We need a right-angle planetary gearbox, 20:1, for 60 mm servo motors. Our customers build gantries and packing machines with servo axes side by side, and a motor sticking straight out behind its gearbox hits the next station. Plan on 1,500 a year. It has to run both ways and deliver 44 Nm steadily and 70 Nm at peak. The drives limit the motor to 3.8 Nm. Normal speed is 3,000 rpm at the motor, with bursts to 6,000. The output shaft sees 400 N across its middle all the time, and now and then a 500 N push inward. It should last 8,000 hours at rated torque with no regreasing, and backlash must stay under 0.3 degrees.

The motor has a 60 mm square flange, a 50 mm pilot 3 mm high, holes for four M4 screws on a 70 mm circle, and a plain 14 x 30 mm shaft. Customers fit it themselves. The machine holds the gearbox by its output face: 40 h7 pilot 3 mm high, four M5 threads on a 52 mm circle, and a plain 14 h7 x 30 mm shaft with an M5 centre thread. Keep it within 66 mm wide, 180 mm long with the shaft, and 105 mm from underside to motor face. It rides on moving gantries, so 2.1 kg at most. It must be IP54 and work from -20 °C in an unheated hall to 80 °C at the housing.

Aim for about €250 in parts and labour. We have the usual drive-maker's shop, with milling, turning, gear cutting and grinding, and our suppliers do castings, forgings, mouldings, sheet metal, heat treatment and standard parts.

---

**What 3.8 Nm has to become**

At 20:1, 3.8 Nm gives 76 Nm without losses. The 70 Nm peak therefore needs 92% efficiency, so every mesh and seal counts. The output bearings carry the 400 N side load, which acts 15 mm from the shaft's tip.

**Turning the corner while the torque is small**

The bevel pair can stand at the motor or at the output. At the motor it carries 3.8 Nm. On a mean pitch radius of 12.5 mm that is 303 N, and the tooth roots see 303 / (7 x 1.25 x 0.35) = about 100 MPa. At the output the same pair would carry 70 Nm and see about 1,800 MPa. It goes at the motor.

A 2:1 bevel with one 10:1 planetary stage would save a stage. But a wheel to match the 30 mm pinion would be 60 mm across, the whole frame. I use 1:1, so both bevel gears are the same piece: 20 straight teeth, module 1.5, 7 mm face. One piece made 3,000 times a year also suits the cost aim.

**Two stages in one ring**

A single 20:1 stage in a 72-tooth ring would need a sun of 72 / 19 = 3.8 teeth, which can't be made. Two stages share the ring instead. A sun of 18 gives 1 + 72/18 = 5, and a sun of 24 gives 1 + 72/24 = 4. All spur teeth are module 0.7, so one hob form serves them all and one broach cuts the ring.

At peak the second sun carries 17.5 Nm, or 17.5 / 3 / 0.0084 = 694 N per planet. Over 9.8 mm of shared face the roots see 694 / (9.8 x 0.7 x 0.34) = about 300 MPa. That calls for case-hardened 16MnCr5 in suns and planets.

**Planets on overhung pins**

Each second-stage pin takes 70 / 3 / 0.0168 = 1,390 N, centred 5.3 mm from the carrier. In an 8.125 mm pin that is 140 MPa of bending, about a fifth of what hardened 100Cr6 bears in fatigue, so a second carrier plate isn't needed. The pins are hardened 100Cr6 and serve as inner raceways.

The first stage is fast and lightly loaded, and runs on caged needles. In the second I estimate under 6,000 hours for the cage that fits, against more than 20,000 for a full set of twenty needles. The full set wins, subject to test.

The first carrier has no bearing and floats on its gears. A disc at each stage and a pin in the output carrier limit end play to 0.2 mm each way.

**The two fast shafts**

The bevel shaft runs through the crossing point, with a 6201 bearing on each side of its gear. Its 17 mm body passes the input gear's teeth with 0.8 mm to spare. The first sun is a separate piece, because its 14 mm tips would not pass the 12 mm bearing bores.

The input hub can't be held on both sides, since the bevel shaft is in the way. It overhangs from two 16003 bearings. The lower one carries about 395 N at 2.6 Nm.

The bevel gears sit on plain press fits. At the loosest, a 14 mm bevel seat is 0.015 mm tight and holds about 9 Nm, over twice the need. Shims of nominally 0.5 mm behind both bearing groups set tooth contact and backlash.

**Gripping the motor shaft**

The motor shaft is plain, so a slit steel ring clamps the hub's neck with one M4 screw. At 4.5 Nm the screw pulls about 5,600 N. Counting only that force on each half, the grip is 2 x 0.1 x 5,600 x 0.007 = 7.8 Nm. A key reaches the screw through the adapter wall, and a flush M6 screw then closes the hole.

**The output end**

Shaft and second carrier are one piece of 42CrMo4, so no joint carries the 70 Nm between them. Torsion in the 14 mm end is 130 MPa. A 6903 and a 16003 stand 10 mm apart between centres and carry 940 N and 1,340 N. With catalogue ratings of about 4.4 and 6.4 kN, that gives about 11,000 and 12,000 hours at 150 rpm.

**Where the reaction goes**

The machine holds the flange, so the full 70 Nm passes from ring to flange. The joint between ring and block sees only about 3.8 Nm of it, plus the motor's weight. On four countersunk M4 screws the torque puts 3.8 / (4 x 0.02625) = 36 N each. The motor's share isn't worked out yet; for that I need its mass and the gantry's acceleration from the buyer.

An aluminium flange pressed into a steel ring loses about 0.024 mm of its 0.07 mm interference at -20 °C. Eight 2 mm dowels on a 54 mm circle therefore carry the torque without the press fit, at 70 / (8 x 0.027) = 324 N each. Retaining compound fills the joint.

**Making 1,500 a year**

Block, adapter and flange are aluminium 6061-T6. In steel the block alone would weigh about 1.6 kg instead of 0.54. Casting would need tools for a modest volume, and the bores, spigots and joint faces would still be machined, so block and adapter are milled from bar and the flange is turned.

- **Ring:** turned from 42CrMo4 tube and broached. Its end seats are wider than the tooth roots, so the broach runs straight through. The teeth are then induction-hardened, the seats ground and the outside blackened.
- **Spur gears:** hobbed, case-hardened and polished. The bevel teeth are milled gap by gap, which needs no special gear machine.
- **Shafts, hub, pins and first carrier:** turned. Bearing journals, the shafts' bevel gear seats and pins are ground.
- **Spacers and clamp ring:** turned.
- **Thin rings:** the 9,000 planet washers a year justify a stamping die. Shims and discs are laser cut. A supplier punches the motor gasket from 1 mm NBR sheet.

Bearings, needles, dowels, circlips and screws are bought. There are no cables or hoses; those belong to the motor.

**Assembly and service**

The bevel shaft group slides into the block from the front, between shims, and a circlip holds it. The bevel tips are turned down to 31.2 mm to pass the 32 mm bore. The hub group follows from above, and tooth contact is checked before the clamp ring goes on.

The planetary section is built separately. Flange and dowels go into the ring, then the output shaft, the second stage and the first stage. The section slides onto the block's spigot and gets its radial screws. The motor adapter, the access plug and the motor gasket come last. The gasket is glued down, so it stays in place when a motor comes off.

Changing a motor needs only the access plug, the clamp screw and the motor screws. The gears are greased for life, and the bonded flange is not meant to come apart.

**Check against the brief**

- **Ratio and interfaces:** met; 5 x 4 = 20:1, with the given faces and shafts. One point is open: a 1.2 mm fillet at the collar lies within the output shaft's 30 mm, so couplings must clear it. If the buyer's don't, the collar needs an undercut instead.
- **Size:** met; 60 mm wide (limit 66), 159.5 mm long (180), 91.5 mm high to the motor face (105).
- **Mass:** met, at about 1.9 kg against 2.1 kg: housing 1.0, bearings 0.2, all else 0.7.
- **44 Nm steady, both ways:** to be tested; the gears and bearings are sized for it, and the teeth have equal flanks.
- **70 Nm from 3.8 Nm:** probably missed. I expect about 86% efficiency, which gives 65 Nm. The full peak needs a drive limit near 4.1 Nm. Before release I must measure the output at 3.8 Nm and have the buyer choose between a higher drive limit and a lower peak. The parts are sized for 70 Nm.
- **Shaft loads and 8,000 hours:** to be tested; about 11,000 hours calculated at the weaker output bearing. A lasting 500 N axial load would shorten that. Whether the grease lasts as long must still be calculated.
- **Backlash:** to be tested. Second stage 0.170°, first stage 0.045° and bevels 0.027° at the output add up to about 0.24° at drawn sizes. The tolerances of teeth and pin positions have yet to be added.
- **Speed:** to be tested. At 6,000 rpm the bevel teeth run at 9.4 m/s, while the usual guide for straight teeth is about 5 m/s. If bursts prove too hot or loud, the bevels must get ground or spiral teeth.
- **IP54:** to be tested with dust and spray. Sealed bearings close the shafts and sealant the housing's joints. Bare metal faces would leave the motor joint unsealed, so a 1 mm rubber gasket lies in a recess 0.7 mm deep. The motor's flange presses it by 0.3 mm and still bears on metal round its screws. The access plug's bare thread would let spray creep in, so it has a nylon sealing coat that bears several uses.
- **-20 to 80 °C:** to be tested. At 80 °C the block's bearing seats open by about 0.02 mm, and the outer rings may creep. They need retaining compound like the output bearings, which isn't in the model yet.
- **€250:** not costed; supplier prices and shop times must be added up before release. Equal bevel gears, one shared ring, standard bearings and no casting tools serve it.

design.py (build123d, millimetres) builds the pieces and their assembly, and ends with product, the parts list, where each made piece names the folder of its shop programs. Its other words: bodies: what moves as one, the first standing still; joins: how the copies of a body hold; joints: a tree, each at 0 in the pose drawn; couples: gears, screws, belts and cables; order: each copy with the way it comes from, and how far; show: about six seconds of the product at work; stands: false if it is held, hung or bolted down; mounted: what a wall, door or bench holds; planet: wheels on a carrier; part_of: the larger machine; carries: the load of its use; yearly: how many are made in a year; spec: the ratings, loads, sizes and flows of such a product; tolerances: datums, sizes and fits that matter, by piece. Part 1 of 2:

FILE: design.py
"""Right-angle planetary servo gearbox, size 60, 20:1: a 1:1 bevel pair, then planetary stages of 5:1 and 4:1 in one fixed ring."""
from math import acos, cos, pi, radians, sin, tan
from types import SimpleNamespace as Sizes

from build123d import *


# Round pieces are built along z. A name that ends in _AT is a distance from the point where the two
# shaft axes cross: upward on the input side, toward the shaft's tip on the output side.
FRAME = 60
AXIS_HEIGHT = FRAME / 2
LEAD_IN, EDGE, FINE_EDGE = 0.5, 0.3, 0.1
PRESS = 0.03  # interference of ground seats
SLIP, RING_SLIP = 0.03, 0.04  # play of what slides together by hand
OUTPUT_FIT = 0.01  # the middle of h7 lies so far under the size
BEARING_FIT = 0.01  # m5 journals
PIN_OVERSIZE, HOLE_UNDERSIZE = 0.01, 0.01  # m6 pins in holes from an undersize dowel reamer
END_PLAY = 0.2  # of each planetary stage
RELIEF, RELIEF_DEPTH = 1, 0.2  # run-out for the grinding wheel

# Standard parts
M4 = Sizes(d=4, pitch=0.7, core=3.3, clear=4.5, head=7, key=3)  # ISO 4762
M5 = Sizes(d=5, pitch=0.8, core=4.2, clear=5.5, head=8.5, key=4)  # ISO 4762
M6 = Sizes(d=6, pitch=1, core=5)
SUNK_M4 = Sizes(d=M4.d, head=8.96, key=2.5, socket=1.8, length=10)  # ISO 10642
SUNK_M6 = Sizes(d=M6.d, head=13.44, key=4, socket=2.5, length=10)  # ISO 10642
HEAD_SUNK = 0.3  # of countersunk screws
B16003 = Sizes(bore=17, d=35, width=8, inner=20.5, outer=32, balls=10, ball=4.5)  # inner, outer: where the seals end
B6201 = Sizes(bore=12, d=32, width=10, inner=17, outer=27, balls=7, ball=6)
B6903 = Sizes(bore=17, d=30, width=7, inner=20.5, outer=27, balls=11, ball=3.5)
SEAL, SEAL_SUNK, SEAL_RIM, SEAL_LIP, SEAL_STEP = 1.2, 0.1, 2, 1.2, 0.3
RACE_DEPTH, RACE_LAND, RACE_PLAY = 0.2, 1.5, 0.03  # the depth is a share of the ball
CLIP_17 = Sizes(seat=17, groove=16.2, thick=1, width=1.1, back=2.3, lug=3.8, hole=1.7, gap=1)  # DIN 471
CLIP_12 = Sizes(seat=12, groove=11.5, thick=1, width=1.1, back=1.8, lug=3.3, hole=1.7, gap=1)  # DIN 471
CLIP_35 = Sizes(seat=35, groove=37, thick=1.5, width=1.6, back=3.4, lug=5.4, hole=2.5, gap=8)  # DIN 472
CLIP_32 = Sizes(seat=32, groove=33.7, thick=1.2, width=1.3, back=3.2, lug=5.4, hole=2.5, gap=7)  # DIN 472

# Bevel pair: two equal gears with straight teeth
BEVEL_TEETH, BEVEL_MODULE, BEVEL_FACE, BEVEL_CONE = 20, 1.5, 7, 45
BEVEL_ADDENDUM, BEVEL_DEDENDUM, BEVEL_THINNING = 1.5, 1.9, 0.07
BEVEL_CROWN = 0.01  # the teeth are so much thinner at toe and heel, and bear in the middle
BEVEL_D, BEVEL_BORE, BEVEL_HUB_D = 31.2, 14, 20  # the tips are turned down to pass the bearing bores
BEVEL_FRONT_AT, BEVEL_BACK_AT, BEVEL_HUB_AT = 11, 17.5, 18
CONE_DISTANCE = BEVEL_MODULE * BEVEL_TEETH / 2 / sin(radians(BEVEL_CONE))
SHIM = 0.5  # nominal; chosen at assembly for tooth contact, backlash and end play
INPUT_SHIM_D, INPUT_SHIM_BORE, SHAFT_SHIM_D, SHAFT_SHIM_BORE = 34.7, 32, 31.7, 27.5

# Planetary stages
MODULE, PRESSURE_ANGLE, THINNING, PLANETS = 0.7, 20, 0.02, 3
RING_TEETH, RING_BORE = 72, 49.2
RING_ROOT_D = MODULE * (RING_TEETH + 2.5)
FIRST = Sizes(sun=18, planet=27, width=8, hole=8)  # hole: bored for a planet pin
SECOND = Sizes(sun=24, planet=24, width=10, hole=8.1)  # a full set of needles just closes round this pin
PIN_PRESS, PIN_FLOOR, PIN_VENT_D = 0.025, 0.6, 4  # planet pins are pressed home onto the floor of their holes
NEEDLE_D, NEEDLE_PLAY, NEEDLE_END_PLAY = 1.5, 0.01, 0.2
CAGE = Sizes(needles=9, needle=5.8, wall=1)  # K 8x11x8 in the fast first stage; both raceways are larger by the pin's press
FULL_SET, NEEDLE_FILM = 20, 0.2  # DIN 5402-3 needles in the second stage, whose load is too high for a cage
WASHER_D, WASHER_BORE, WASHER = 14, 8.3, 0.3
THRUST_DISC_D, CARRIER_DISC_D, DISC_BORE, DISC = 52, 47.7, 18.5, 0.5  # the thrust disc is shut in between spigot and ring teeth
CARRIER_D, CARRIER = 47, 4.7
SPLINE_D, SPLINE_BORE, SPLINE_PRESS = 17.2, 16, 0.015  # the second sun's teeth, turned down, and tight on their flanks
SUN_SHANK_D, SUN_SHANK, SUN_HOLE, SUN_PRESS = 8, 12, 13.5, 0.03
SUN_GAP = 0.7  # between the ends of the two suns
THRUST_PIN_D, THRUST_PIN, THRUST_PIN_TAPER = 5, 8, 0.8  # ISO 8734
THRUST_HOLE_D, THRUST_HOLE = THRUST_PIN_D - HOLE_UNDERSIZE, THRUST_PIN - WASHER  # on its floor the pin is level with the washers

# Angle block
BLOCK_FRONT_AT, BLOCK_TOP_AT, BLOCK_CHAMFER = 35, 39, 5
RING_SEAT_D, SPIGOT_END_AT = 52.5, 43.4
MOUTH_D, MOUTH_AT = 35, 37
TOP_SPIGOT_D, TOP_SPIGOT = 54, 2
CHAMBER_D, CHAMBER_FLOOR_AT = 32.2, 8
REAR_BEARING_AT, FRONT_BEARING_AT = -26.5, 23
FLOOR_RELIEF_D, FLOOR_RELIEF = 26, 0.5
RADIAL_SCREW_AT = 40

# Ring gear and output flange
RING_FRONT_AT, MOUNT_FACE_AT = 81.5, 94.5
PILOT_D, PILOT, MOUNT_CIRCLE, MOUNT_THREAD = 40, 3, 52, 8  # size 60 output flange: pilot 40 h7, 4 x M5 on 52
OUTER_BEARING_SUNK = 2.5  # under the pilot's face
FLANGE_SPIGOT, SKIRT_BORE, SKIRT_ROOT = 13, 48, 0.5  # the spigot ends in a skirt round the carrier
BAND_D, BAND, FLANGE_PRESS = 52.3, 4.5, 0.07  # only this band at the skirt's end is tight, well behind the bearings
SEAT_PLAY = 0.02  # of the output bearings; the pressed band takes half of it from the inner seat
DOWEL_D, DOWEL, DOWEL_TAPER = 2, 12, 0.35  # ISO 8734; they carry the peak torque without the press fit
DOWEL_CIRCLE, DOWEL_SPREAD = 54, 15  # a pair in line with each radial screw, so the ring fits only where its screws do
DOWEL_LEAD, DOWEL_HOLE = 1.5, 6.6  # they are so far in the ring before the band grips
KEYWAY, KEYWAY_MOUTH = 2.1, 0.2  # they lie in keyways of the ring's bore, which retaining compound fills
FLUTE_D, FLUTE_CIRCLE = 3, 54.8  # shallow flutes let drill, reamer and dowel pass the spigot

# Output shaft
SHAFT_D, SHAFT, COLLAR_AT, COLLAR_FILLET = 14, 30, 99.5, 1.2  # shaft end 14 x 30 as DIN 748, but h7
SHAFT_END_D = SHAFT_D - OUTPUT_FIT
CENTRE_D, CENTRE_ANGLE, CENTRE_THREAD = 8.1, 60, 12.5  # DIN 332-D M5
SHOULDER_D, SHOULDER = 20, 0.5
OUTPUT_SHIM_BORE = 17.3
CLIP_TURN = 180

# Motor adapter
MOTOR_FACE_AT, ADAPTER_CORNER_D, ADAPTER_BORE, SEAM = 61.5, 80, 35, 0.1
MOTOR_PILOT_D, MOTOR_PILOT, MOTOR_CIRCLE, MOTOR_THREAD = 50, 4, 70, 10  # 60 mm servo flange: pilot 50, 4 x M4 on 70
POCKET_D, POCKET, POCKET_CIRCLE, POCKET_ANGLE = 10, 16, 44, 15
GASKET_D, GASKET_BORE, GASKET = 57.6, 53, 1  # the heads of the adapter screws pass its bore
GASKET_SEAT_D, GASKET_SUNK = 57.8, 0.7  # the motor's flange presses it flush, and bears on metal round its screws
ADAPTER_SCREW, ADAPTER_THREAD = 12, 10
PLUG_THREAD = 12

# Input hub and clamp ring
HUB_TOP_AT, HUB_NECK_D, HUB_BORE = 52, 16, 14  # for a motor shaft of 14 x 30
HUB_BORE_DEPTH, HUB_SLOT, HUB_MOUTH = 21.5, 9, 0.2
CLAMP_D, SLIT = 31.5, 2
CLAMP, CLAMP_SCREW, CLAMP_SCREW_R, CLAMP_SEAT, CLAMP_SEAT_D = 9.5, 12, 11, 4.5, 7.5
BALANCE_D, BALANCE_DEPTH, BALANCE_ANGLES = 4.5, 7.5, (256, 286, 316)  # holes that offset slit and screw seat
SPACER_D, SPACER_BORE, SPACER = 20.5, 17.1, 2.5

# Bevel shaft
BEVEL_SHAFT_BODY_D, BEVEL_SHAFT_END_AT = 17, 42  # the body and the gear spacer are the abutments of a 6201
GEAR_SPACER_BORE = 12.05

# The stack along the input axis
ADAPTER_AT, ADAPTER_SEAT_AT = BLOCK_TOP_AT + SEAM, BLOCK_TOP_AT + TOP_SPIGOT
LOWER_BEARING_AT = BEVEL_HUB_AT
SPACER_AT = LOWER_BEARING_AT + B16003.width
UPPER_BEARING_AT = SPACER_AT + SPACER
HUB_CLIP_AT = UPPER_BEARING_AT + B16003.width
INPUT_GROOVE_AT = HUB_CLIP_AT + SHIM + CLIP_35.thick - CLIP_35.width  # above both bearings, so the hub goes in as one unit
CLAMP_AT = HUB_TOP_AT - CLAMP
CLAMP_SCREW_AT = CLAMP_AT + CLAMP / 2

# The stack along the output axis
SHAFT_CLIP_AT = FRONT_BEARING_AT + B6201.width
SHAFT_GROOVE_AT = SHAFT_CLIP_AT + CLIP_12.thick - CLIP_12.width
FRONT_GROOVE_AT = SHAFT_CLIP_AT + SHIM + CLIP_32.thick - CLIP_32.width
FIRST.disc_at = SPIGOT_END_AT
SECOND.disc_at = FIRST.disc_at + DISC + END_PLAY + FIRST.width + WASHER + CARRIER
for stage in (FIRST, SECOND):
    stage.at = stage.disc_at + DISC + END_PLAY
    stage.carrier_at = stage.at + stage.width + WASHER
    stage.needle = stage.width - NEEDLE_END_PLAY
    stage.pin_circle = MODULE * (stage.sun + stage.planet)
    stage.ratio = 1 + RING_TEETH / stage.sun
OUTPUT_SHIM_AT = MOUNT_FACE_AT + PILOT - OUTER_BEARING_SUNK
OUTPUT_GROOVE_AT = OUTPUT_SHIM_AT + SHIM + CLIP_17.thick - CLIP_17.width
OUTER_BEARING_AT = OUTPUT_SHIM_AT - B16003.width
FLANGE_STEP_AT = OUTER_BEARING_AT - SPACER  # step and spacer are equally long, so the bearings keep their own play
INNER_BEARING_AT = FLANGE_STEP_AT - B6903.width
FLANGE_AT = RING_FRONT_AT - FLANGE_SPIGOT
TIP_AT = COLLAR_AT + SHAFT
RATIO = FIRST.ratio * SECOND.ratio

# Lengths that follow
ADAPTER = MOTOR_FACE_AT - ADAPTER_AT
HUB = HUB_TOP_AT - BEVEL_FRONT_AT
BEVEL_SHAFT = BEVEL_SHAFT_END_AT - REAR_BEARING_AT
GEAR_SPACER = FRONT_BEARING_AT - BEVEL_HUB_AT
FIRST_SUN = FIRST.carrier_at - SUN_GAP - BEVEL_SHAFT_END_AT
SECOND_SUN = CARRIER + DISC + SECOND.width
RING = RING_FRONT_AT - BLOCK_FRONT_AT
RING_TEETH_FROM, RING_TEETH_TO = FIRST.at - BLOCK_FRONT_AT, RING - FLANGE_SPIGOT - LEAD_IN
FLANGE = MOUNT_FACE_AT + PILOT - FLANGE_AT
OUTPUT_SHAFT = TIP_AT - SECOND.carrier_at
SECOND_CARRIER = INNER_BEARING_AT - SHOULDER - SECOND.carrier_at
for stage, thickness in ((FIRST, CARRIER), (SECOND, SECOND_CARRIER)):
    stage.seat = thickness - PIN_FLOOR
    stage.pin_d, stage.pin = stage.hole + PIN_PRESS, stage.width + WASHER + stage.seat
    stage.needle_circle = stage.pin_d + NEEDLE_D + NEEDLE_PLAY / 2
    stage.bore = stage.pin_d + 2 * NEEDLE_D + NEEDLE_PLAY
COUNTERSINK_D, PLUG_SEAT_D = SUNK_M4.head + 2 * HEAD_SUNK, SUNK_M6.head + 2 * HEAD_SUNK
CENTRE_CONE = CENTRE_D / 2 / tan(radians(CENTRE_ANGLE / 2))


def polar(radius, angle):
    return radius * cos(angle), radius * sin(angle)


def bolt_circle(diameter, count, start=0):
    return [polar(diameter / 2, radians(start + 360 * k / count)) for k in range(count)]


MOUNT_HOLES = bolt_circle(MOUNT_CIRCLE, 4, 45)
MOTOR_HOLES = bolt_circle(MOTOR_CIRCLE, 4, 45)
POCKETS = bolt_circle(POCKET_CIRCLE, 4, POCKET_ANGLE)
DOWEL_ANGLES = [90 * k + side * DOWEL_SPREAD for k in range(4) for side in (-1, 1)]
DOWELS, FLUTES = ([polar(circle / 2, radians(angle)) for angle in DOWEL_ANGLES] for circle in (DOWEL_CIRCLE, FLUTE_CIRCLE))
BALANCE_HOLES = [polar((CLAMP_D + HUB_NECK_D) / 4, radians(angle)) for angle in BALANCE_ANGLES]
FIRST.pins, SECOND.pins = bolt_circle(FIRST.pin_circle, PLANETS), bolt_circle(SECOND.pin_circle, PLANETS)
RADIAL_WAYS = [(1, 0), (0, 1), (-1, 0), (0, -1)]


# Sketches and cutters that several pieces share

def half_section(corners):
    """The half section of a round piece, from (diameter, z) corners."""
    return Face(Wire.make_polygon([(d / 2, 0, z) for d, z in corners]))


def ring_section(outside, bore, length, start=0):
    return half_section([(bore, start), (outside, start), (outside, start + length), (bore, start + length)])


def lead_in(diameter, z, way, edge=LEAD_IN, stock=0):
    """The chamfer at which a diameter begins (way 1) or ends (way -1). In a bore, edge and grinding stock are negative."""
    return [(diameter - 2 * edge, z), (diameter + stock, z + way * abs(edge + stock / 2))][::way]


def rod_corners(diameter, length, edge=EDGE, start=0, stock=0):
    """A diameter with both ends chamfered."""
    return lead_in(diameter, start, 1, edge, stock) + lead_in(diameter, start + length, -1, edge, stock)


def solid_section(outside):
    return half_section([(0, outside[0][1]), *outside, (0, outside[-1][1])])


def hollow_section(outside, inside):
    return half_section(outside + inside[::-1])


def groove_section(diameter, start, width):
    return ring_section(FRAME, diameter, width, start)


def relief(diameter, start):
    return diameter - 2 * RELIEF_DEPTH, start, RELIEF


def drill_point(diameter):
    """The length of a 140 degree point."""
    return diameter / 2 * tan(radians(20))


def core_depth(thread, depth):
    return depth + 3 * thread.pitch


def drilled_hole(diameter, depth, edge=EDGE, flat=False):
    """A hole down from z = 0, with a chamfered mouth."""
    mouth = [(diameter + 2 * edge, 0)] if edge else []
    corners = [(0, 0), *mouth, (diameter, -edge), (diameter, -depth), (0, -depth - (0 if flat else drill_point(diameter)))]
    return Solid.revolve(half_section(corners), 360, Axis.Z)


def pin_seat(stage):
    """A planet pin's hole, up from z = 0, with a vent through its floor."""
    corners = [*lead_in(stage.hole, 0, 1, -EDGE), (stage.hole, stage.seat), (PIN_VENT_D, stage.seat), (PIN_VENT_D, stage.seat + PIN_FLOOR)]
    return Solid.revolve(solid_section(corners), 360, Axis.Z)


def tapped_hole(thread, depth):
    """A blind thread down from z = 0, with its core hole below."""
    floor = core_depth(thread, depth)
    corners = [(0, 0), (thread.d, 0), (thread.d, -depth), (thread.core, -depth), (thread.core, -floor), (0, -floor - drill_point(thread.core))]
    return Solid.revolve(half_section(corners), 360, Axis.Z)


# Tooth forms. The hardened flanks are polished, where a gear works would hone or lap them
# The bevel teeth are milled line by line, where a gear works would generate them
# The ring's teeth get their hard skin by induction, where a gear works would nitride them

def tip_d(teeth):
    return MODULE * (teeth + 2)


def half_tooth(radius, teeth, module, thinning):
    """Half the angle that an involute tooth takes at this radius."""
    pitch_r, pressure = module * teeth / 2, radians(PRESSURE_ANGLE)
    roll = acos(min(1, pitch_r * cos(pressure) / radius))
    return (pi * module / 2 - thinning) / (2 * pitch_r) + tan(pressure) - pressure - tan(roll) + roll


def flank(teeth, inner_d, outer_d, thinning):
    """(radius, half angle) along one flank, outward."""
    radii = [(inner_d + (outer_d - inner_d) * share) / 2 for share in (0, 0.15, 0.4, 0.7, 1)]
    return [(r, half_tooth(r, teeth, MODULE, thinning)) for r in radii]


def toothed_outline(teeth, side, root_d, top_d=None):
    """Teeth with this flank, the first on +x; with top_d, an arc rounds them off beyond the flank."""
    pitch, edges = 2 * pi / teeth, []
    (foot_r, foot), top_r = side[0], top_d / 2 if top_d else side[-1][0]
    for k in range(teeth):
        up = [Vector(polar(r, k * pitch - half)) for r, half in side]
        down = [Vector(polar(r, k * pitch + half)) for r, half in reversed(side)]
        edges += [Edge.make_spline(up), Edge.make_three_point_arc(up[-1], polar(top_r, k * pitch), down[0]), Edge.make_spline(down),
                  Edge.make_three_point_arc(down[-1], polar(root_d / 2, (k + 0.5) * pitch), polar(foot_r, (k + 1) * pitch - foot))]
    return Face(Wire(edges))


def spur_outline(teeth):
    base_d = MODULE * teeth * cos(radians(PRESSURE_ANGLE))
    return toothed_outline(teeth, flank(teeth, base_d, tip_d(teeth), THINNING), MODULE * (teeth - 2.5))


def tip_chamfer_section(diameter, z, way):
    """Takes the corner off the teeth at the face z, so that they slide into mesh; way points into the gear."""
    return half_section([(diameter - 2 * EDGE, z), (diameter + 2 * EDGE, z), (diameter + 2 * EDGE, z + way * 2 * EDGE)])


RING_FLANK = flank(RING_TEETH, RING_BORE, tip_d(RING_TEETH), -THINNING)  # as far as the planets reach; the root beyond is round
SPLINE_FLANK = flank(SECOND.sun, SPLINE_BORE, SPLINE_D, THINNING + SPLINE_PRESS)


def on_cone(along, above):
    """(diameter, z) on a bevel gear: so far along the pitch cone, on the ray that passes so far above the heel's pitch circle."""
    cone, share = radians(BEVEL_CONE), along / CONE_DISTANCE
    return 2 * share * (CONE_DISTANCE * sin(cone) + above * cos(cone)), share * (CONE_DISTANCE * cos(cone) - above * sin(cone))


def crowning(share):
    """How much thinner a bevel tooth is at this share of the cone distance."""
    return BEVEL_CROWN * (2 * (1 - share) * CONE_DISTANCE / BEVEL_FACE - 1) ** 2


def bevel_gap_section(share, crown=0):
    """The tooth gap on +x, at this share of the cone distance: involute on the back cone, with a round root."""
    cone = radians(BEVEL_CONE)
    teeth = BEVEL_TEETH / cos(cone)
    pitch_r, right, left = BEVEL_MODULE * teeth / 2, [], []
    for height in (-0.8, -0.5, 0, 0.6, 1.2):
        radius = pitch_r + height * BEVEL_ADDENDUM
        y, x = polar(radius, pi / teeth - half_tooth(radius, teeth, BEVEL_MODULE, BEVEL_THINNING + crown / share))
        right.append(Vector(x, y - pitch_r) * share)
        left.append(Vector(-x, y - pitch_r) * share)
    gap = Wire([Edge.make_spline(left[::-1]), Edge.make_three_point_arc(left[0], (0, -BEVEL_DEDENDUM * share), right[0]),
                Edge.make_spline(right), Edge.make_line(right[-1], left[-1])])
    ray = Vector(sin(cone), 0, cos(cone))
    return Plane(ray * CONE_DISTANCE * share, x_dir=(0, 1, 0), z_dir=-ray) * gap


# Turned outlines, as (diameter, z) corners, and their grooves, as (diameter, start, width)

def bevel_outside():
    """From the dish at the toe, over the face cone, to the hub."""
    heel, toe = on_cone(CONE_DISTANCE, BEVEL_ADDENDUM), on_cone(CONE_DISTANCE - BEVEL_FACE, BEVEL_ADDENDUM)
    return [(toe[0] - 2 * (BEVEL_FRONT_AT - toe[1]), BEVEL_FRONT_AT), toe, (BEVEL_D, heel[1] * BEVEL_D / heel[0]),
            (BEVEL_D, heel[1] + (heel[0] - BEVEL_D) / 2), (heel[0] - 2 * (BEVEL_BACK_AT - heel[1]), BEVEL_BACK_AT),
            (BEVEL_HUB_D + 2 * (BEVEL_HUB_AT - BEVEL_BACK_AT), BEVEL_BACK_AT), (BEVEL_HUB_D, BEVEL_HUB_AT)]


def hub_outside(stock=0):
    """Gear seat, bearing journal and clamp neck; stock stays on the ground diameters."""
    seat, journal, neck = BEVEL_BORE + PRESS, B16003.bore + BEARING_FIT, HUB_NECK_D - SLIP
    low, high = BEVEL_HUB_AT - BEVEL_FRONT_AT, HUB - CLAMP
    return [*lead_in(seat, 0, 1, stock=stock), (seat + stock, low), *lead_in(journal, low, 1, EDGE, stock),
            *lead_in(journal, high, -1, EDGE, stock), (neck, high), *lead_in(neck, HUB, -1, EDGE)]


def hub_inside():
    bore = HUB_BORE + SLIP
    return [(bore, HUB - HUB_BORE_DEPTH), *lead_in(bore, HUB, -1, -HUB_MOUTH)]


def bevel_shaft_outside(stock=0):
    """Rear journal, body, gear seat and front journal; the seat ends short of the gear's hub, on which the spacer bears."""
    journal, seat = B6201.bore + BEARING_FIT, BEVEL_BORE + PRESS
    gear, front = BEVEL_FRONT_AT - REAR_BEARING_AT, BEVEL_HUB_AT - EDGE - REAR_BEARING_AT
    return [*lead_in(journal, 0, 1, stock=stock), (journal + stock, B6201.width), *rod_corners(BEVEL_SHAFT_BODY_D, gear - B6201.width, start=B6201.width),
            (seat + stock, gear), *lead_in(seat, front, -1, EDGE, stock), (journal + stock, front), *lead_in(journal, BEVEL_SHAFT, -1, stock=stock)]


def output_shaft_outside(stock=0):
    """Carrier disc, bearing shoulder, journal and shaft end."""
    journal = B16003.bore + BEARING_FIT
    shoulder, collar = SECOND_CARRIER + SHOULDER, OUTPUT_SHAFT - SHAFT
    return [*rod_corners(CARRIER_D, SECOND_CARRIER), (SHOULDER_D + 2 * SHOULDER, SECOND_CARRIER), (SHOULDER_D, shoulder),
            (journal + stock, shoulder), *lead_in(journal, collar, -1, EDGE, stock), (SHAFT_END_D, collar), *lead_in(SHAFT_END_D, OUTPUT_SHAFT, -1)]


def flange_outside():
    """Tight band, sliding spigot, rim and pilot."""
    band, spigot, pilot = BAND_D + FLANGE_PRESS, RING_SEAT_D - RING_SLIP, PILOT_D - OUTPUT_FIT
    return [*lead_in(band, 0, 1), (band, BAND + LEAD_IN), (spigot, BAND + LEAD_IN + EDGE), (spigot, FLANGE_SPIGOT),
            *rod_corners(FRAME, FLANGE - PILOT - FLANGE_SPIGOT, FINE_EDGE, FLANGE_SPIGOT), (pilot, FLANGE - PILOT), *lead_in(pilot, FLANGE, -1, EDGE)]


def flange_inside():
    """Skirt, inner bearing seat, step and outer bearing seat."""
    inner, outer = B6903.d + SEAT_PLAY, B16003.d + SEAT_PLAY
    floor, step, front = (at - FLANGE_AT for at in (INNER_BEARING_AT, FLANGE_STEP_AT, OUTER_BEARING_AT))
    return [*lead_in(SKIRT_BORE, 0, 1, -EDGE), *lead_in(SKIRT_BORE, floor, -1, SKIRT_ROOT), *lead_in(inner, floor, 1, -EDGE), (inner, step),
            (B6903.outer, step), (B6903.outer, front - EDGE), (B16003.outer, front - EDGE), (B16003.outer, front), (outer, front),
            *lead_in(outer, FLANGE, -1, -EDGE)]


def ring_rear_seat(stock=0):
    """For the block's spigot; the teeth begin with a lead-in."""
    return [*lead_in(RING_SEAT_D, 0, 1, -EDGE, stock), (RING_SEAT_D + stock, RING_TEETH_FROM), *lead_in(RING_BORE, RING_TEETH_FROM, 1, -EDGE)]


def ring_front_seat(stock=0):
    """For the flange's band, then wider for its spigot."""
    band, step = BAND_D + stock, RING - FLANGE_SPIGOT + BAND
    return [(band, RING_TEETH_TO), (band, step), (RING_SEAT_D + stock, step + EDGE), *lead_in(RING_SEAT_D, RING, -1, -EDGE, stock)]


HUB_GROOVES = [relief(BEVEL_BORE, BEVEL_HUB_AT - BEVEL_FRONT_AT - RELIEF), (CLIP_17.groove, HUB_CLIP_AT - BEVEL_FRONT_AT, CLIP_17.width)]
BEVEL_SHAFT_GROOVES = [relief(B6201.bore, B6201.width - RELIEF), relief(BEVEL_BORE, BEVEL_FRONT_AT - REAR_BEARING_AT),
                       relief(B6201.bore, BEVEL_HUB_AT - EDGE - REAR_BEARING_AT), (CLIP_12.groove, SHAFT_GROOVE_AT - REAR_BEARING_AT, CLIP_12.width)]
OUTPUT_GROOVES = [relief(B6903.bore, INNER_BEARING_AT - SECOND.carrier_at), (CLIP_17.groove, OUTPUT_GROOVE_AT - SECOND.carrier_at, CLIP_17.width)]
SUN_GROOVE = relief(SUN_SHANK_D, -RELIEF)


# Housing

def chamfered_square():
    with BuildSketch(mode=Mode.PRIVATE) as square:
        Rectangle(FRAME, FRAME)
        chamfer(square.vertices(), BLOCK_CHAMFER)
    return square.sketch


def make_angle_block():
    """Two chamfered prisms that meet in a mitre; the origin is where their axes cross."""
    half, top_spigot, ring_spigot = FRAME / 2, TOP_SPIGOT_D - SLIP, RING_SEAT_D - RING_SLIP
    floor, shoulder = REAR_BEARING_AT - SHIM, LOWER_BEARING_AT - SHIM
    square = chamfered_square()
    with BuildPart() as block:
        # The chamfers run on round the closed back and underside
        extrude(square, half, both=True)
        extrude(Plane.XZ * square, half, both=True, mode=Mode.INTERSECT)
        extrude(square, BLOCK_TOP_AT)
        extrude(Plane.XZ * square, BLOCK_FRONT_AT)
        # Spigots for the adapter and the ring gear
        revolve(solid_section([(top_spigot, BLOCK_TOP_AT), *lead_in(top_spigot, ADAPTER_SEAT_AT, -1)]), Axis.Z)
        revolve(Plane.XZ * solid_section([(ring_spigot, BLOCK_FRONT_AT), *lead_in(ring_spigot, SPIGOT_END_AT, -1)]), Axis.Y)
        # Input bore with its shoulder and circlip groove
        revolve(solid_section([(CHAMBER_D, CHAMBER_FLOOR_AT), (CHAMBER_D, shoulder), (B16003.d, shoulder), (B16003.d, ADAPTER_SEAT_AT - LEAD_IN),
                               (B16003.d + 2 * LEAD_IN, ADAPTER_SEAT_AT)]), Axis.Z, mode=Mode.SUBTRACT)
        revolve(ring_section(CLIP_35.groove, 0, CLIP_35.width, INPUT_GROOVE_AT), Axis.Z, mode=Mode.SUBTRACT)
        # Blind bore for the bevel shaft, with its circlip groove
        revolve(Plane.XZ * solid_section([(FLOOR_RELIEF_D, floor - FLOOR_RELIEF), (FLOOR_RELIEF_D, floor), (B6201.d, floor), (B6201.d, MOUTH_AT - LEAD_IN),
                                          (B6201.d + 2 * LEAD_IN, MOUTH_AT), (MOUTH_D, MOUTH_AT), (MOUTH_D, SPIGOT_END_AT)]), Axis.Y, mode=Mode.SUBTRACT)
        revolve(Plane.XZ * ring_section(CLIP_32.groove, 0, CLIP_32.width, FRONT_GROOVE_AT), Axis.Y, mode=Mode.SUBTRACT)
        with Locations([(x, y, ADAPTER_SEAT_AT) for x, y in POCKETS]):
            add(tapped_hole(M5, ADAPTER_THREAD), mode=Mode.SUBTRACT)
        with Locations((0, -RADIAL_SCREW_AT, 0)):
            Cylinder(M4.d / 2, FRAME, mode=Mode.SUBTRACT)
            Cylinder(M4.d / 2, FRAME, rotation=(0, 90, 0), mode=Mode.SUBTRACT)
    return block.part


def make_motor_adapter():
    recess, pilot = ADAPTER_SEAT_AT - ADAPTER_AT, MOTOR_PILOT_D + SLIP
    with BuildPart() as adapter:
        with BuildSketch():
            Rectangle(FRAME, FRAME)
            Circle(ADAPTER_CORNER_D / 2, mode=Mode.INTERSECT)
        extrude(amount=ADAPTER)
        revolve(solid_section([(TOP_SPIGOT_D + 2 * EDGE, 0), (TOP_SPIGOT_D, EDGE), (TOP_SPIGOT_D, recess), (ADAPTER_BORE, recess),
                               (ADAPTER_BORE, ADAPTER - MOTOR_PILOT), (pilot, ADAPTER - MOTOR_PILOT),
                               *lead_in(pilot, ADAPTER - GASKET_SUNK, -1, -EDGE), (GASKET_SEAT_D, ADAPTER - GASKET_SUNK),
                               (GASKET_SEAT_D, ADAPTER)]), Axis.Z, mode=Mode.SUBTRACT)
        with Locations([(x, y, ADAPTER) for x, y in POCKETS]):
            CounterBoreHole(M5.clear / 2, POCKET_D / 2, POCKET)
        with Locations([(x, y, ADAPTER) for x, y in MOTOR_HOLES]):
            add(tapped_hole(M4, MOTOR_THREAD), mode=Mode.SUBTRACT)
        # The key reaches the clamp screw through the far wall, which a flush screw plug closes
        with Locations(Plane((-FRAME / 2, CLAMP_SCREW_R, CLAMP_SCREW_AT - ADAPTER_AT), z_dir=(-1, 0, 0))):
            CounterSinkHole(M6.core / 2, PLUG_SEAT_D / 2, FRAME / 2, 90)
            Hole(M6.d / 2, PLUG_THREAD)
    return adapter.part


def make_motor_gasket():
    return flat_ring(GASKET_D, GASKET_BORE, GASKET)


def make_ring_gear():
    with BuildPart() as ring:
        revolve(solid_section(rod_corners(FRAME, RING, FINE_EDGE)), Axis.Z)
        extrude(toothed_outline(RING_TEETH, RING_FLANK, RING_BORE, RING_ROOT_D), RING, dir=(0, 0, 1), mode=Mode.SUBTRACT)
        revolve(solid_section([*ring_rear_seat()[:-1], (RING_BORE - 2 * EDGE, RING_TEETH_FROM + 2 * EDGE)]), Axis.Z, mode=Mode.SUBTRACT)
        revolve(solid_section(ring_front_seat()), Axis.Z, mode=Mode.SUBTRACT)
        with Locations([Plane((x * FRAME / 2, y * FRAME / 2, RADIAL_SCREW_AT - BLOCK_FRONT_AT), z_dir=(x, y, 0)) for x, y in RADIAL_WAYS]):
            CounterSinkHole(M4.clear / 2, COUNTERSINK_D / 2, FRAME - RING_SEAT_D, 90)
        # Keyways for the dowels, and their chamfered mouths
        for width, depth, taper in ((KEYWAY, DOWEL_HOLE, 0), (KEYWAY + 2 * KEYWAY_MOUTH, KEYWAY_MOUTH, 45)):
            with BuildSketch(Plane.XY.offset(RING)):
                with Locations([Rot(0, 0, angle) for angle in DOWEL_ANGLES]):
                    SlotCenterPoint((RING_SEAT_D / 2, 0), (DOWEL_CIRCLE / 2, 0), width)
            extrude(amount=-depth, taper=taper, mode=Mode.SUBTRACT)
    return ring.part


def make_output_flange():
    with BuildPart() as flange:
        revolve(hollow_section(flange_outside(), flange_inside()), Axis.Z)
        with Locations([(x, y, FLANGE - PILOT) for x, y in MOUNT_HOLES]):
            add(tapped_hole(M5, MOUNT_THREAD), mode=Mode.SUBTRACT)
        with BuildSketch():
            with Locations(FLUTES):
                Circle(FLUTE_D / 2)
        extrude(amount=FLANGE_SPIGOT, mode=Mode.SUBTRACT)
        with Locations([(x, y, FLANGE_SPIGOT) for x, y in DOWELS]):
            add(drilled_hole(DOWEL_D, DOWEL_HOLE, 0), rotation=(180, 0, 0), mode=Mode.SUBTRACT)
    return flange.part


# Input and bevel stage

def make_input_hub():
    with BuildPart() as hub:
        revolve(solid_section(hub_outside()), Axis.Z)
        for groove in HUB_GROOVES:
            revolve(groove_section(*groove), Axis.Z, mode=Mode.SUBTRACT)
        revolve(solid_section(hub_inside()), Axis.Z, mode=Mode.SUBTRACT)
        with Locations((0, 0, HUB)):
            Box(SLIT, HUB_NECK_D, HUB_SLOT, align=(Align.CENTER, Align.MIN, Align.MAX), mode=Mode.SUBTRACT)
    return hub.part


def make_clamp_ring():
    with BuildPart() as clamp:
        revolve(hollow_section(rod_corners(CLAMP_D, CLAMP), rod_corners(HUB_NECK_D, CLAMP, -FINE_EDGE)), Axis.Z)
        Box(SLIT, CLAMP_D, CLAMP, align=(Align.CENTER, Align.MIN, Align.MIN), mode=Mode.SUBTRACT)
        # Thread, clearance hole and seat of the clamp screw
        for diameter, way in ((M4.d, 1), (M4.clear, -1)):
            with BuildSketch(Plane.YZ):
                with Locations((CLAMP_SCREW_R, CLAMP / 2)):
                    Circle(diameter / 2)
            extrude(amount=way * CLAMP_D / 2, mode=Mode.SUBTRACT)
        with BuildSketch(Plane.YZ.offset(-CLAMP_SEAT)):
            SlotCenterPoint((CLAMP_D / 2, CLAMP / 2), (CLAMP_SCREW_R, CLAMP / 2), CLAMP_SEAT_D)
        extrude(amount=-CLAMP_D / 2, mode=Mode.SUBTRACT)
        with Locations(BALANCE_HOLES):
            add(drilled_hole(BALANCE_D, BALANCE_DEPTH, 0), rotation=(180, 0, 0), mode=Mode.SUBTRACT)
    return clamp.part


def make_bevel_gear():
    """The origin is the tip of the pitch cone."""
    with BuildPart() as gear:
        revolve(hollow_section(bevel_outside(), rod_corners(BEVEL_BORE, BEVEL_HUB_AT - BEVEL_FRONT_AT, -EDGE, BEVEL_FRONT_AT)), Axis.Z)
        with PolarLocations(0, BEVEL_TEETH):
            add(Solid.make_loft([bevel_gap_section(share, crowning(share)) for share in (0.6, 0.825, 1.05)]), mode=Mode.SUBTRACT)
    return gear.part


def make_bevel_shaft():
    with BuildPart() as shaft:
        revolve(solid_section(bevel_shaft_outside()), Axis.Z)
        for groove in BEVEL_SHAFT_GROOVES:
            revolve(groove_section(*groove), Axis.Z, mode=Mode.SUBTRACT)
        with Locations((0, 0, BEVEL_SHAFT)):
            add(drilled_hole(SUN_SHANK_D, SUN_HOLE), mode=Mode.SUBTRACT)
    return shaft.part


def flat_ring(outside, bore, thickness):
    with BuildPart() as ring:
        with BuildSketch():
            Circle(outside / 2)
            Circle(bore / 2, mode=Mode.SUBTRACT)
        extrude(amount=thickness)
    return ring.part


def make_input_shim():
    return flat_ring(INPUT_SHIM_D, INPUT_SHIM_BORE, SHIM)


def make_shaft_shim():
    return flat_ring(SHAFT_SHIM_D, SHAFT_SHIM_BORE, SHIM)


def spacer_ring(outside, bore, length):
    with BuildPart() as spacer:
        revolve(hollow_section(rod_corners(outside, length, FINE_EDGE), rod_corners(bore, length, -EDGE)), Axis.Z)
    return spacer.part


def make_bearing_spacer():
    return spacer_ring(SPACER_D, SPACER_BORE, SPACER)


def make_gear_spacer():
    return spacer_ring(BEVEL_SHAFT_BODY_D, GEAR_SPACER_BORE, GEAR_SPACER)


# Planetary stages

def spur_gear(teeth, width):
    with BuildPart() as gear:
        extrude(spur_outline(teeth), width, dir=(0, 0, 1))
        revolve(tip_chamfer_section(tip_d(teeth), 0, 1), Axis.Z, mode=Mode.SUBTRACT)
        revolve(tip_chamfer_section(tip_d(teeth), width, -1), Axis.Z, mode=Mode.SUBTRACT)
    return gear.part


def make_first_sun():
    with BuildPart() as sun:
        add(spur_gear(FIRST.sun, FIRST_SUN))
        revolve(solid_section([*lead_in(SUN_SHANK_D + SUN_PRESS, -SUN_SHANK, 1), (SUN_SHANK_D + SUN_PRESS, 0)]), Axis.Z)
        revolve(groove_section(*SUN_GROOVE), Axis.Z, mode=Mode.SUBTRACT)
    return sun.part


def make_second_sun():
    with BuildPart() as sun:
        add(spur_gear(SECOND.sun, SECOND_SUN))
        revolve(groove_section(SPLINE_D + PRESS, 0, CARRIER), Axis.Z, mode=Mode.SUBTRACT)
        revolve(tip_chamfer_section(SPLINE_D + PRESS, 0, 1), Axis.Z, mode=Mode.SUBTRACT)
    return sun.part


def planet_gear(stage):
    with BuildPart() as planet:
        add(spur_gear(stage.planet, stage.width))
        revolve(solid_section(rod_corners(stage.bore, stage.width, -EDGE)), Axis.Z, mode=Mode.SUBTRACT)
    return planet.part


def make_first_planet():
    return planet_gear(FIRST)


def make_second_planet():
    return planet_gear(SECOND)


def planet_pin(stage):
    """The inner raceway of a planet's needles."""
    with BuildPart() as pin:
        revolve(solid_section(rod_corners(stage.pin_d, stage.pin)), Axis.Z)
    return pin.part


def make_first_pin():
    return planet_pin(FIRST)


def make_second_pin():
    return planet_pin(SECOND)


def make_first_carrier():
    with BuildPart() as carrier:
        revolve(solid_section(rod_corners(CARRIER_D, CARRIER)), Axis.Z)
        extrude(toothed_outline(SECOND.sun, SPLINE_FLANK, SPLINE_BORE), CARRIER, dir=(0, 0, 1), mode=Mode.SUBTRACT)
        revolve(solid_section(lead_in(SPLINE_BORE - 2 * EDGE, CARRIER, -1, -2 * EDGE)), Axis.Z, mode=Mode.SUBTRACT)
        with Locations(FIRST.pins):
            add(pin_seat(FIRST), mode=Mode.SUBTRACT)
    return carrier.part


def make_output_shaft():
    """Shaft and second carrier in one piece."""
    collar = OUTPUT_SHAFT - SHAFT
    with BuildPart() as shaft:
        revolve(solid_section(output_shaft_outside()), Axis.Z)
        # The fillet runs out at the collar's chamfer
        with BuildSketch(Plane.XZ):
            with Locations((SHAFT_END_D / 2 + COLLAR_FILLET, collar + COLLAR_FILLET)):
                Rectangle(COLLAR_FILLET, COLLAR_FILLET, align=Align.MAX)
                Circle(COLLAR_FILLET, mode=Mode.SUBTRACT)
        revolve(axis=Axis.Z)
        for groove in OUTPUT_GROOVES:
            revolve(groove_section(*groove), Axis.Z, mode=Mode.SUBTRACT)
        with Locations(SECOND.pins):
            add(pin_seat(SECOND), mode=Mode.SUBTRACT)
        add(drilled_hole(THRUST_HOLE_D, THRUST_HOLE, flat=True), rotation=(180, 0, 0), mode=Mode.SUBTRACT)
        with Locations((0, 0, OUTPUT_SHAFT)):
            add(tapped_hole(M5, CENTRE_THREAD), mode=Mode.SUBTRACT)
            Cone(0, CENTRE_D / 2, CENTRE_CONE, align=(Align.CENTER, Align.CENTER, Align.MAX), mode=Mode.SUBTRACT)
    return shaft.part


def make_planet_washer():
    return flat_ring(WASHER_D, WASHER_BORE, WASHER)


def make_thrust_disc():
    return flat_ring(THRUST_DISC_D, DISC_BORE, DISC)


def make_carrier_disc():
    return flat_ring(CARRIER_DISC_D, DISC_BORE, DISC)


def make_output_shim():
    return flat_ring(SPACER_D, OUTPUT_SHIM_BORE, SHIM)


# Bought parts

def race_corners(size, seal_d, way):
    """The side of a bearing ring that faces the balls: a land between two steps for the seals."""
    land = (size.d + size.bore) / 2 + way * size.ball * (1 - 2 * RACE_DEPTH)
    return [(seal_d, 0), (seal_d, RACE_LAND), (land, RACE_LAND), (land, size.width - RACE_LAND), (seal_d, size.width - RACE_LAND), (seal_d, size.width)]


def make_outer_ring(size):
    # The balls are drawn as one with the outer ring, and without their cage
    with BuildPart() as ring:
        revolve(hollow_section(rod_corners(size.d, size.width), race_corners(size, size.outer, 1)), Axis.Z)
        with Locations((0, 0, size.width / 2)), PolarLocations((size.d + size.bore) / 4, size.balls):
            Sphere(size.ball / 2, rotation=(0, 0, 180))
    return ring.part


def make_inner_ring(size):
    with BuildPart() as ring:
        revolve(hollow_section(race_corners(size, size.inner, -1), rod_corners(size.bore, size.width, -EDGE)), Axis.Z)
        with Locations((0, 0, size.width / 2)):
            Torus((size.d + size.bore) / 4, size.ball / 2 + RACE_PLAY, mode=Mode.SUBTRACT)
    return ring.part


def make_seal(size):
    """A bearing's rubber seal, below its face at z = 0: rim, sunk web and lip."""
    bore, rim, lip = size.inner + 2 * RACE_PLAY, size.outer - 2 * SEAL_RIM, size.inner + 2 * SEAL_LIP
    with BuildPart() as seal:
        revolve(half_section([(bore, -SEAL), (size.outer, -SEAL), (size.outer, 0), (rim, 0), (rim, -SEAL_STEP),
                              (lip, -SEAL_STEP), (lip, 0), (bore, 0)]), Axis.Z)
    return seal.part


def make_first_needle_set():
    # The needles are drawn as one with their cage
    with BuildPart() as cage:
        revolve(ring_section(FIRST.needle_circle + CAGE.wall, FIRST.needle_circle - CAGE.wall, FIRST.needle, NEEDLE_END_PLAY / 2), Axis.Z)
        with Locations((0, 0, FIRST.width / 2)), PolarLocations(FIRST.needle_circle / 2, CAGE.needles):
            Cylinder(NEEDLE_D / 2, CAGE.needle)
    return cage.part


def make_second_needle_set():
    """Bought as one pack: the needles stand in stiff grease between a loading plug and a sleeve, which fitting strips off."""
    circle = SECOND.needle_circle
    with BuildPart() as needles:
        revolve(ring_section(circle + NEEDLE_FILM, circle - NEEDLE_FILM, SECOND.width / 2, SECOND.width / 4), Axis.Z)
        with Locations((0, 0, SECOND.width / 2)), PolarLocations(circle / 2, FULL_SET):
            Cylinder(NEEDLE_D / 2, SECOND.needle)
    return needles.part


def make_circlip(size):
    """As it sits in its groove, with the gap on +x."""
    way = 1 if size.groove < size.seat else -1  # outward from a shaft, inward from a bore
    seat, taper, lug_width = size.groove / 2, size.back / 4, 2 * size.hole
    with BuildPart() as clip:
        with BuildSketch():
            with Locations((-way * taper, 0)):
                free_edge = Circle(seat + way * (size.back - taper), mode=Mode.PRIVATE)
            groove, lug_edge = Circle(seat, mode=Mode.PRIVATE), Circle(seat + way * size.lug, mode=Mode.PRIVATE)
            add(lug_edge - groove if way > 0 else groove - lug_edge)
            Rectangle(size.groove, size.gap + 2 * lug_width, align=(Align.MIN, Align.CENTER), mode=Mode.INTERSECT)
            add(free_edge - groove if way > 0 else groove - free_edge)
            Rectangle(size.groove, size.gap, align=(Align.MIN, Align.CENTER), mode=Mode.SUBTRACT)
            eye_r, eye_y = seat + way * size.lug / 2, (size.gap + lug_width) / 2
            with Locations([((eye_r ** 2 - eye_y ** 2) ** 0.5, side * eye_y) for side in (1, -1)]):
                Circle(size.hole / 2, mode=Mode.SUBTRACT)
        extrude(amount=size.thick)
    return clip.part


def make_pin(diameter, length, taper):
    """A dowel, with 15 degree ends."""
    full, end = diameter + PIN_OVERSIZE, diameter - 2 * taper * tan(radians(15))
    with BuildPart() as pin:
        revolve(solid_section([(end, 0), (full, taper), (full, length - taper), (end, length)]), Axis.Z)
    return pin.part


def make_cap_screw(thread, length):
    with BuildPart() as screw:
        revolve(solid_section([*lead_in(thread.d, -length, 1), (thread.d, 0), (thread.head, 0), *lead_in(thread.head, thread.d, -1, thread.d / 10)]), Axis.Z)
        with BuildSketch(Plane.XY.offset(thread.d)):
            RegularPolygon(thread.key / 2, 6, major_radius=False)
        extrude(amount=-0.55 * thread.d, mode=Mode.SUBTRACT)
    return screw.part


def make_sunk_screw(size):
    with BuildPart() as screw:
        revolve(solid_section([*lead_in(size.d, -size.length, 1), (size.d, (size.d - size.head) / 2), (size.head, 0)]), Axis.Z)
        with BuildSketch():
            RegularPolygon(size.key / 2, 6, major_radius=False)
        extrude(amount=-size.socket, mode=Mode.SUBTRACT)
    return screw.part


# Places

def up(at, x=0, y=0):
    """On the input axis."""
    return Pos(x, y, AXIS_HEIGHT + at)


def out(at, x=0, y=0):
    """On the output axis, with z toward the shaft's tip."""
    return Pos(x, -at, AXIS_HEIGHT + y) * Rot(90, 0, 0)


def seal_places(bearings, size):
    return [place * face for place in bearings for face in (Pos(0, 0, SEAL_SUNK) * Rot(180, 0, 0), Pos(0, 0, size.width - SEAL_SUNK))]


def pin_places(stage, at):
    """Round the carrier, each with x pointing outward."""
    return [out(at) * Rot(0, 0, stage.turn + 360 * k / PLANETS) * Pos(stage.pin_circle / 2, 0, 0) for k in range(PLANETS)]

# Both suns have a tooth on +x. Even planets mesh there once the carrier has turned on by half a tooth of sun and ring together.
FIRST.turn, SECOND.turn = 0, 180 / (SECOND.sun + RING_TEETH)
PLACES_16003 = [out(OUTER_BEARING_AT), up(LOWER_BEARING_AT), up(UPPER_BEARING_AT)]
PLACES_6201 = [out(REAR_BEARING_AT), out(FRONT_BEARING_AT)]

if __name__ == "__main__":
    bevel_gear, first_planet, second_planet = make_bevel_gear(), make_first_planet(), make_second_planet()
    assembly = Compound(children=[
        up(0) * make_angle_block(),  # Angle block-1
        up(ADAPTER_AT) * make_motor_adapter(),  # Motor adapter-1
        up(MOTOR_FACE_AT - GASKET_SUNK) * make_motor_gasket(),  # Motor gasket-1
        out(BLOCK_FRONT_AT) * make_ring_gear(),  # Ring gear-1
        out(FLANGE_AT) * make_output_flange(),  # Output flange-1
        up(BEVEL_FRONT_AT) * make_input_hub(),  # Input hub-1
        up(CLAMP_AT) * make_clamp_ring(),  # Clamp ring-1
        *[place * make_bearing_spacer() for place in (up(SPACER_AT), out(FLANGE_STEP_AT))],  # Bearing spacer
        up(0) * Rot(0, 0, 180 / BEVEL_TEETH) * bevel_gear,  # Bevel gear-1
        out(0) * bevel_gear,  # Bevel gear-2
        out(REAR_BEARING_AT) * make_bevel_shaft(),  # Bevel shaft-1
        out(BEVEL_HUB_AT) * make_gear_spacer(),  # Gear spacer-1
        *[up(at) * make_input_shim() for at in (LOWER_BEARING_AT - SHIM, HUB_CLIP_AT)],  # Input shim
        *[out(at) * make_shaft_shim() for at in (REAR_BEARING_AT - SHIM, SHAFT_CLIP_AT)],  # Shaft shim
        out(BEVEL_SHAFT_END_AT) * make_first_sun(),  # First sun-1
        *[place * first_planet for place in pin_places(FIRST, FIRST.at)],  # First planet
        out(FIRST.carrier_at) * make_first_carrier(),  # First carrier-1
        out(FIRST.carrier_at) * make_second_sun(),  # Second sun-1
        *[place * Rot(0, 0, -SECOND.turn * RING_TEETH / SECOND.planet) * second_planet for place in pin_places(SECOND, SECOND.at)],  # Second planet
        out(SECOND.carrier_at) * Rot(0, 0, SECOND.turn) * make_output_shaft(),  # Output shaft-1
        *[place * make_planet_washer() for s in (FIRST, SECOND) for place in pin_places(s, s.at + s.width)],  # Planet washer
        out(FIRST.disc_at) * make_thrust_disc(),  # Thrust disc-1
        out(SECOND.disc_at) * make_carrier_disc(),  # Carrier disc-1
        out(OUTPUT_SHIM_AT) * make_output_shim(),  # Output shim-1
        *[place * make_first_pin() for place in pin_places(FIRST, FIRST.at)],  # First pin
        *[place * make_second_pin() for place in pin_places(SECOND, SECOND.at)],  # Second pin
        *[place * make_first_needle_set() for place in pin_places(FIRST, FIRST.at)],  # First needle set
        *[place * make_second_needle_set() for place in pin_places(SECOND, SECOND.at)],  # Second needle set
        out(SECOND.at + SECOND.width) * make_pin(THRUST_PIN_D, THRUST_PIN, THRUST_PIN_TAPER),  # Thrust pin-1
        *[out(RING_FRONT_AT - BAND - DOWEL_LEAD, x, y) * make_pin(DOWEL_D, DOWEL, DOWEL_TAPER) for x, y in DOWELS],  # Flange dowel
        *[place * make_outer_ring(B6201) for place in PLACES_6201],  # Bearing 6201 outer
        *[place * make_inner_ring(B6201) for place in PLACES_6201],  # Bearing 6201 inner
        *[place * make_seal(B6201) for place in seal_places(PLACES_6201, B6201)],  # Bearing 6201 seal
        out(INNER_BEARING_AT) * make_outer_ring(B6903),  # Bearing 6903 outer-1
        out(INNER_BEARING_AT) * make_inner_ring(B6903),  # Bearing 6903 inner-1
        *[place * make_seal(B6903) for place in seal_places([out(INNER_BEARING_AT)], B6903)],  # Bearing 6903 seal
        *[place * make_outer_ring(B16003) for place in PLACES_16003],  # Bearing 16003 outer
        *[place * make_inner_ring(B16003) for place in PLACES_16003],  # Bearing 16003 inner
        *[place * make_seal(B16003) for place in seal_places(PLACES_16003, B16003)],  # Bearing 16003 seal
        up(HUB_CLIP_AT) * make_circlip(CLIP_17),  # Shaft circlip 17-1
        out(OUTPUT_SHIM_AT + SHIM) * Rot(0, 0, CLIP_TURN) * make_circlip(CLIP_17),  # Shaft circlip 17-2
        out(SHAFT_CLIP_AT) * make_circlip(CLIP_12),  # Shaft circlip 12-1
        up(HUB_CLIP_AT + SHIM) * make_circlip(CLIP_35),  # Bore circlip 35-1
        out(SHAFT_CLIP_AT + SHIM) * make_circlip(CLIP_32),  # Bore circlip 32-1
        up(CLAMP_SCREW_AT, -CLAMP_SEAT, CLAMP_SCREW_R) * Rot(0, -90, 0) * make_cap_screw(M4, CLAMP_SCREW),  # Clamp screw-1
        *[up(MOTOR_FACE_AT - POCKET, x, y) * make_cap_screw(M5, ADAPTER_SCREW) for x, y in POCKETS],  # Adapter screw
        *[out(RADIAL_SCREW_AT) * Rot(0, 0, 90 * k) * Pos(FRAME / 2 - HEAD_SUNK, 0, 0) * Rot(0, 90, 0) * make_sunk_screw(SUNK_M4) for k in range(len(RADIAL_WAYS))],  # Ring screw
        up(CLAMP_SCREW_AT, HEAD_SUNK - FRAME / 2, CLAMP_SCREW_R) * Rot(0, -90, 0) * make_sunk_screw(SUNK_M6),  # Access plug-1
    ])


def copies(name, *numbers):
    return [f"{name}-{n}" for n in numbers]


def bearing(size, number):
    """The parts of one sealed bearing."""
    return [f"Bearing {size} outer-{number}", f"Bearing {size} inner-{number}", *copies(f"Bearing {size} seal", 2 * number - 1, 2 * number)]


def made(name, material, finish):
    return {name: {"folder": name.lower().replace(" ", "_"), "material": material, "finish": finish}}


def sealed_bearing(size, outer_grams, inner_grams):
    unit = f"deep-groove ball bearing {size}-2RS C3"
    return {f"Bearing {size} outer": {"bought": unit, "material": BEARING_STEEL, "finish": "steel", "grams": outer_grams},
            f"Bearing {size} inner": {"bought": unit, "material": BEARING_STEEL, "finish": "steel", "grams": inner_grams},
            f"Bearing {size} seal": {"bought": unit, "material": "rubber NBR", "finish": "black rubber", "grams": 1}}


def circlip(name, grams):
    return {"bought": f"circlip {name}", "material": SPRING_STEEL, "finish": "steel", "grams": grams, "flexible": True}


def band(size, diameter, z, x=0, y=0):
    """The tolerance of a round face, on its size as drawn."""
    return {"at": [x, y, z], "d": diameter, "size": size}


def put(names, way, travel):
    return {"put": names, "from": way, "travel": travel}


ALUMINIUM = "aluminium 6061-T6"
TEMPERED_STEEL, GEAR_STEEL = "alloy steel 42CrMo4", "case-hardening steel 16MnCr5"
BEARING_STEEL, SPRING_STEEL, SPACER_STEEL = "bearing steel 100Cr6", "spring steel", "free-cutting steel 11SMnPb30"
ABOVE, BELOW, FRONT, REAR, FAR_SIDE = [0, 0, 1], [0, 0, -1], [0, -1, 0], [0, 1, 0], [-1, 0, 0]
RATED_TORQUE, PEAK_TORQUE, INPUT_PEAK_TORQUE = 44, 70, 3.8  # N m
RADIAL_LOAD, AXIAL_LOAD = 400, 500  # N
EACH, EACH_DOWEL = range(1, PLANETS + 1), range(1, len(DOWELS) + 1)
STAGES = [("First", FIRST, "bevel shaft", "first carrier"), ("Second", SECOND, "first carrier", "output")]  # with the joints of sun and carrier

product = {
    "name": "Right-angle planetary servo gearbox, size 60, 20:1",
    "yearly": 1500,  # of this size, ratio and motor interface
    "pieces": {
        **made("Angle block", ALUMINIUM, "aluminium"),
        **made("Motor adapter", ALUMINIUM, "aluminium"),
        **made("Motor gasket", "rubber NBR", "black rubber"),
        **made("Ring gear", TEMPERED_STEEL, "blackened steel"),
        **made("Output flange", ALUMINIUM, "aluminium"),
        **made("Input hub", TEMPERED_STEEL, "steel"),
        **made("Clamp ring", TEMPERED_STEEL, "steel"),
        **made("Bearing spacer", SPACER_STEEL, "steel"),
        **made("Bevel gear", GEAR_STEEL, "steel"),
        **made("Bevel shaft", TEMPERED_STEEL, "steel"),
        **made("Gear spacer", SPACER_STEEL, "steel"),
        **made("Input shim", SPRING_STEEL, "steel"),
        **made("Shaft shim", SPRING_STEEL, "steel"),
        **made("First sun", GEAR_STEEL, "steel"),
        **made("First planet", GEAR_STEEL, "steel"),
        **made("First carrier", TEMPERED_STEEL, "steel"),
        **made("Second sun", GEAR_STEEL, "steel"),
        **made("Second planet", GEAR_STEEL, "steel"),
        **made("Output shaft", TEMPERED_STEEL, "steel"),
        **made("Planet washer", SPRING_STEEL, "steel"),
        **made("Thrust disc", SPRING_STEEL, "steel"),
        **made("Carrier disc", SPRING_STEEL, "steel"),
        **made("Output shim", SPRING_STEEL, "steel"),
        **made("First pin", BEARING_STEEL, "steel"),
        **made("Second pin", BEARING_STEEL, "steel"),
        "Thrust pin": {"bought": f"hardened dowel pin ISO 8734 {THRUST_PIN_D}x{THRUST_PIN}", "material": BEARING_STEEL, "finish": "steel", "grams": 1.2},
        "First needle set": {"bought": "needle bearing cage DIN 5405-1 K 8x11x8 TN", "material": BEARING_STEEL, "finish": "steel", "grams": 1},
        "Second needle set": {"bought": f"pack of {FULL_SET} needle bearing rollers DIN 5402-3 {NEEDLE_D}x{SECOND.needle} on a loading plug",
                              "material": BEARING_STEEL, "finish": "steel", "grams": 2.7},
        "Flange dowel": {"bought": f"hardened dowel pin ISO 8734 {DOWEL_D}x{DOWEL}", "material": BEARING_STEEL, "finish": "steel", "grams": 0.3},
        **sealed_bearing(6201, 26, 9),
        **sealed_bearing(6903, 11, 5),
        **sealed_bearing(16003, 22, 8),
        "Shaft circlip 17": circlip("DIN 471 17x1", 0.8),
        "Shaft circlip 12": circlip("DIN 471 12x1", 0.5),
        "Bore circlip 35": circlip("DIN 472 35x1.5", 3.5),
        "Bore circlip 32": circlip("DIN 472 32x1.2", 2.2),
        "Clamp screw": {"bought": f"ISO4762 M4x{CLAMP_SCREW}", "finish": "blackened steel"},  # class 12.9, tightened to 4.5 N m once the motor is in
        "Adapter screw": {"bought": f"ISO4762 M5x{ADAPTER_SCREW}", "finish": "zinc steel"},
        "Ring screw": {"bought": f"ISO10642 M4x{SUNK_M4.length}", "finish": "blackened steel"},
        "Access plug": {"bought": f"ISO10642 M6x{SUNK_M6.length}", "finish": "blackened steel"},  # with a nylon sealing coat on its thread
    },
    # Needles roll, and washers and thrust discs lie free; each is listed with the body that carries it
    "bodies": {
        "housing": ["Angle block-1"],
        "input": ["Input hub-1", "Clamp ring-1", "Clamp screw-1", "Bevel gear-1", "Bearing spacer-1", "Shaft circlip 17-1", *copies("Bearing 16003 inner", 2, 3)],
        "bevel shaft": ["Bevel shaft-1", "Bevel gear-2", "Gear spacer-1", "First sun-1", "Shaft circlip 12-1", *copies("Bearing 6201 inner", 1, 2)],
        "first carrier": ["First carrier-1", "Second sun-1", "Carrier disc-1", *copies("First pin", *EACH), *copies("First needle set", *EACH),
                          *copies("Planet washer", 1, 2, 3)],
        "output": ["Output shaft-1", "Thrust pin-1", "Shaft circlip 17-2", *copies("Second pin", *EACH), *copies("Second needle set", *EACH),
                   *copies("Planet washer", 4, 5, 6), "Bearing 6903 inner-1", "Bearing spacer-2", "Bearing 16003 inner-1", "Output shim-1"],
        **{f"{name.lower()} planet {n}": [f"{name} planet-{n}"] for name, *_ in STAGES for n in EACH},
    },
    "joins": [
        # The housing's joints are closed with sealant, and both gear chambers are greased for life
        # Ring screws and adapter screws are set in thread locker, which also seals the radial holes
        ["Output flange-1", "Ring gear-1", "press"],  # pressed with retaining compound, which holds when cold eases the fit
        *[[dowel, "Output flange-1", "press"] for dowel in copies("Flange dowel", *EACH_DOWEL)],
        ["Clamp ring-1", "Input hub-1", "clamp"],
        ["Motor gasket-1", "Motor adapter-1", "glue"],  # so that it stays when a motor comes off
        *[[name, "Input hub-1", "press"] for name in ("Bevel gear-1", *copies("Bearing 16003 inner", 2, 3))],
        *[[name, "Bevel shaft-1", "press"] for name in ("Bevel gear-2", "First sun-1", *copies("Bearing 6201 inner", 1, 2))],
        ["Second sun-1", "First carrier-1", "press"],  # its stub teeth are a tight spline
        *[[name, "First carrier-1", "press"] for name in copies("First pin", *EACH)],
        *[[name, "Output shaft-1", "press"] for name in ("Thrust pin-1", *copies("Second pin", *EACH), "Bearing 6903 inner-1", "Bearing 16003 inner-1")],
        # The output bearings' outer rings slide in up to the flange's step; retaining compound keeps them from creeping
        *[[name, "Output flange-1", "glue"] for name in ("Bearing 6903 outer-1", "Bearing 16003 outer-1")],
        # In the block, outer rings are a J7 push fit, drawn size on size; shoulders and circlips locate the shafts
        *[[name, "Angle block-1", "press"] for name in (*copies("Bearing 16003 outer", 2, 3), *copies("Bearing 6201 outer", 1, 2))],
    ],
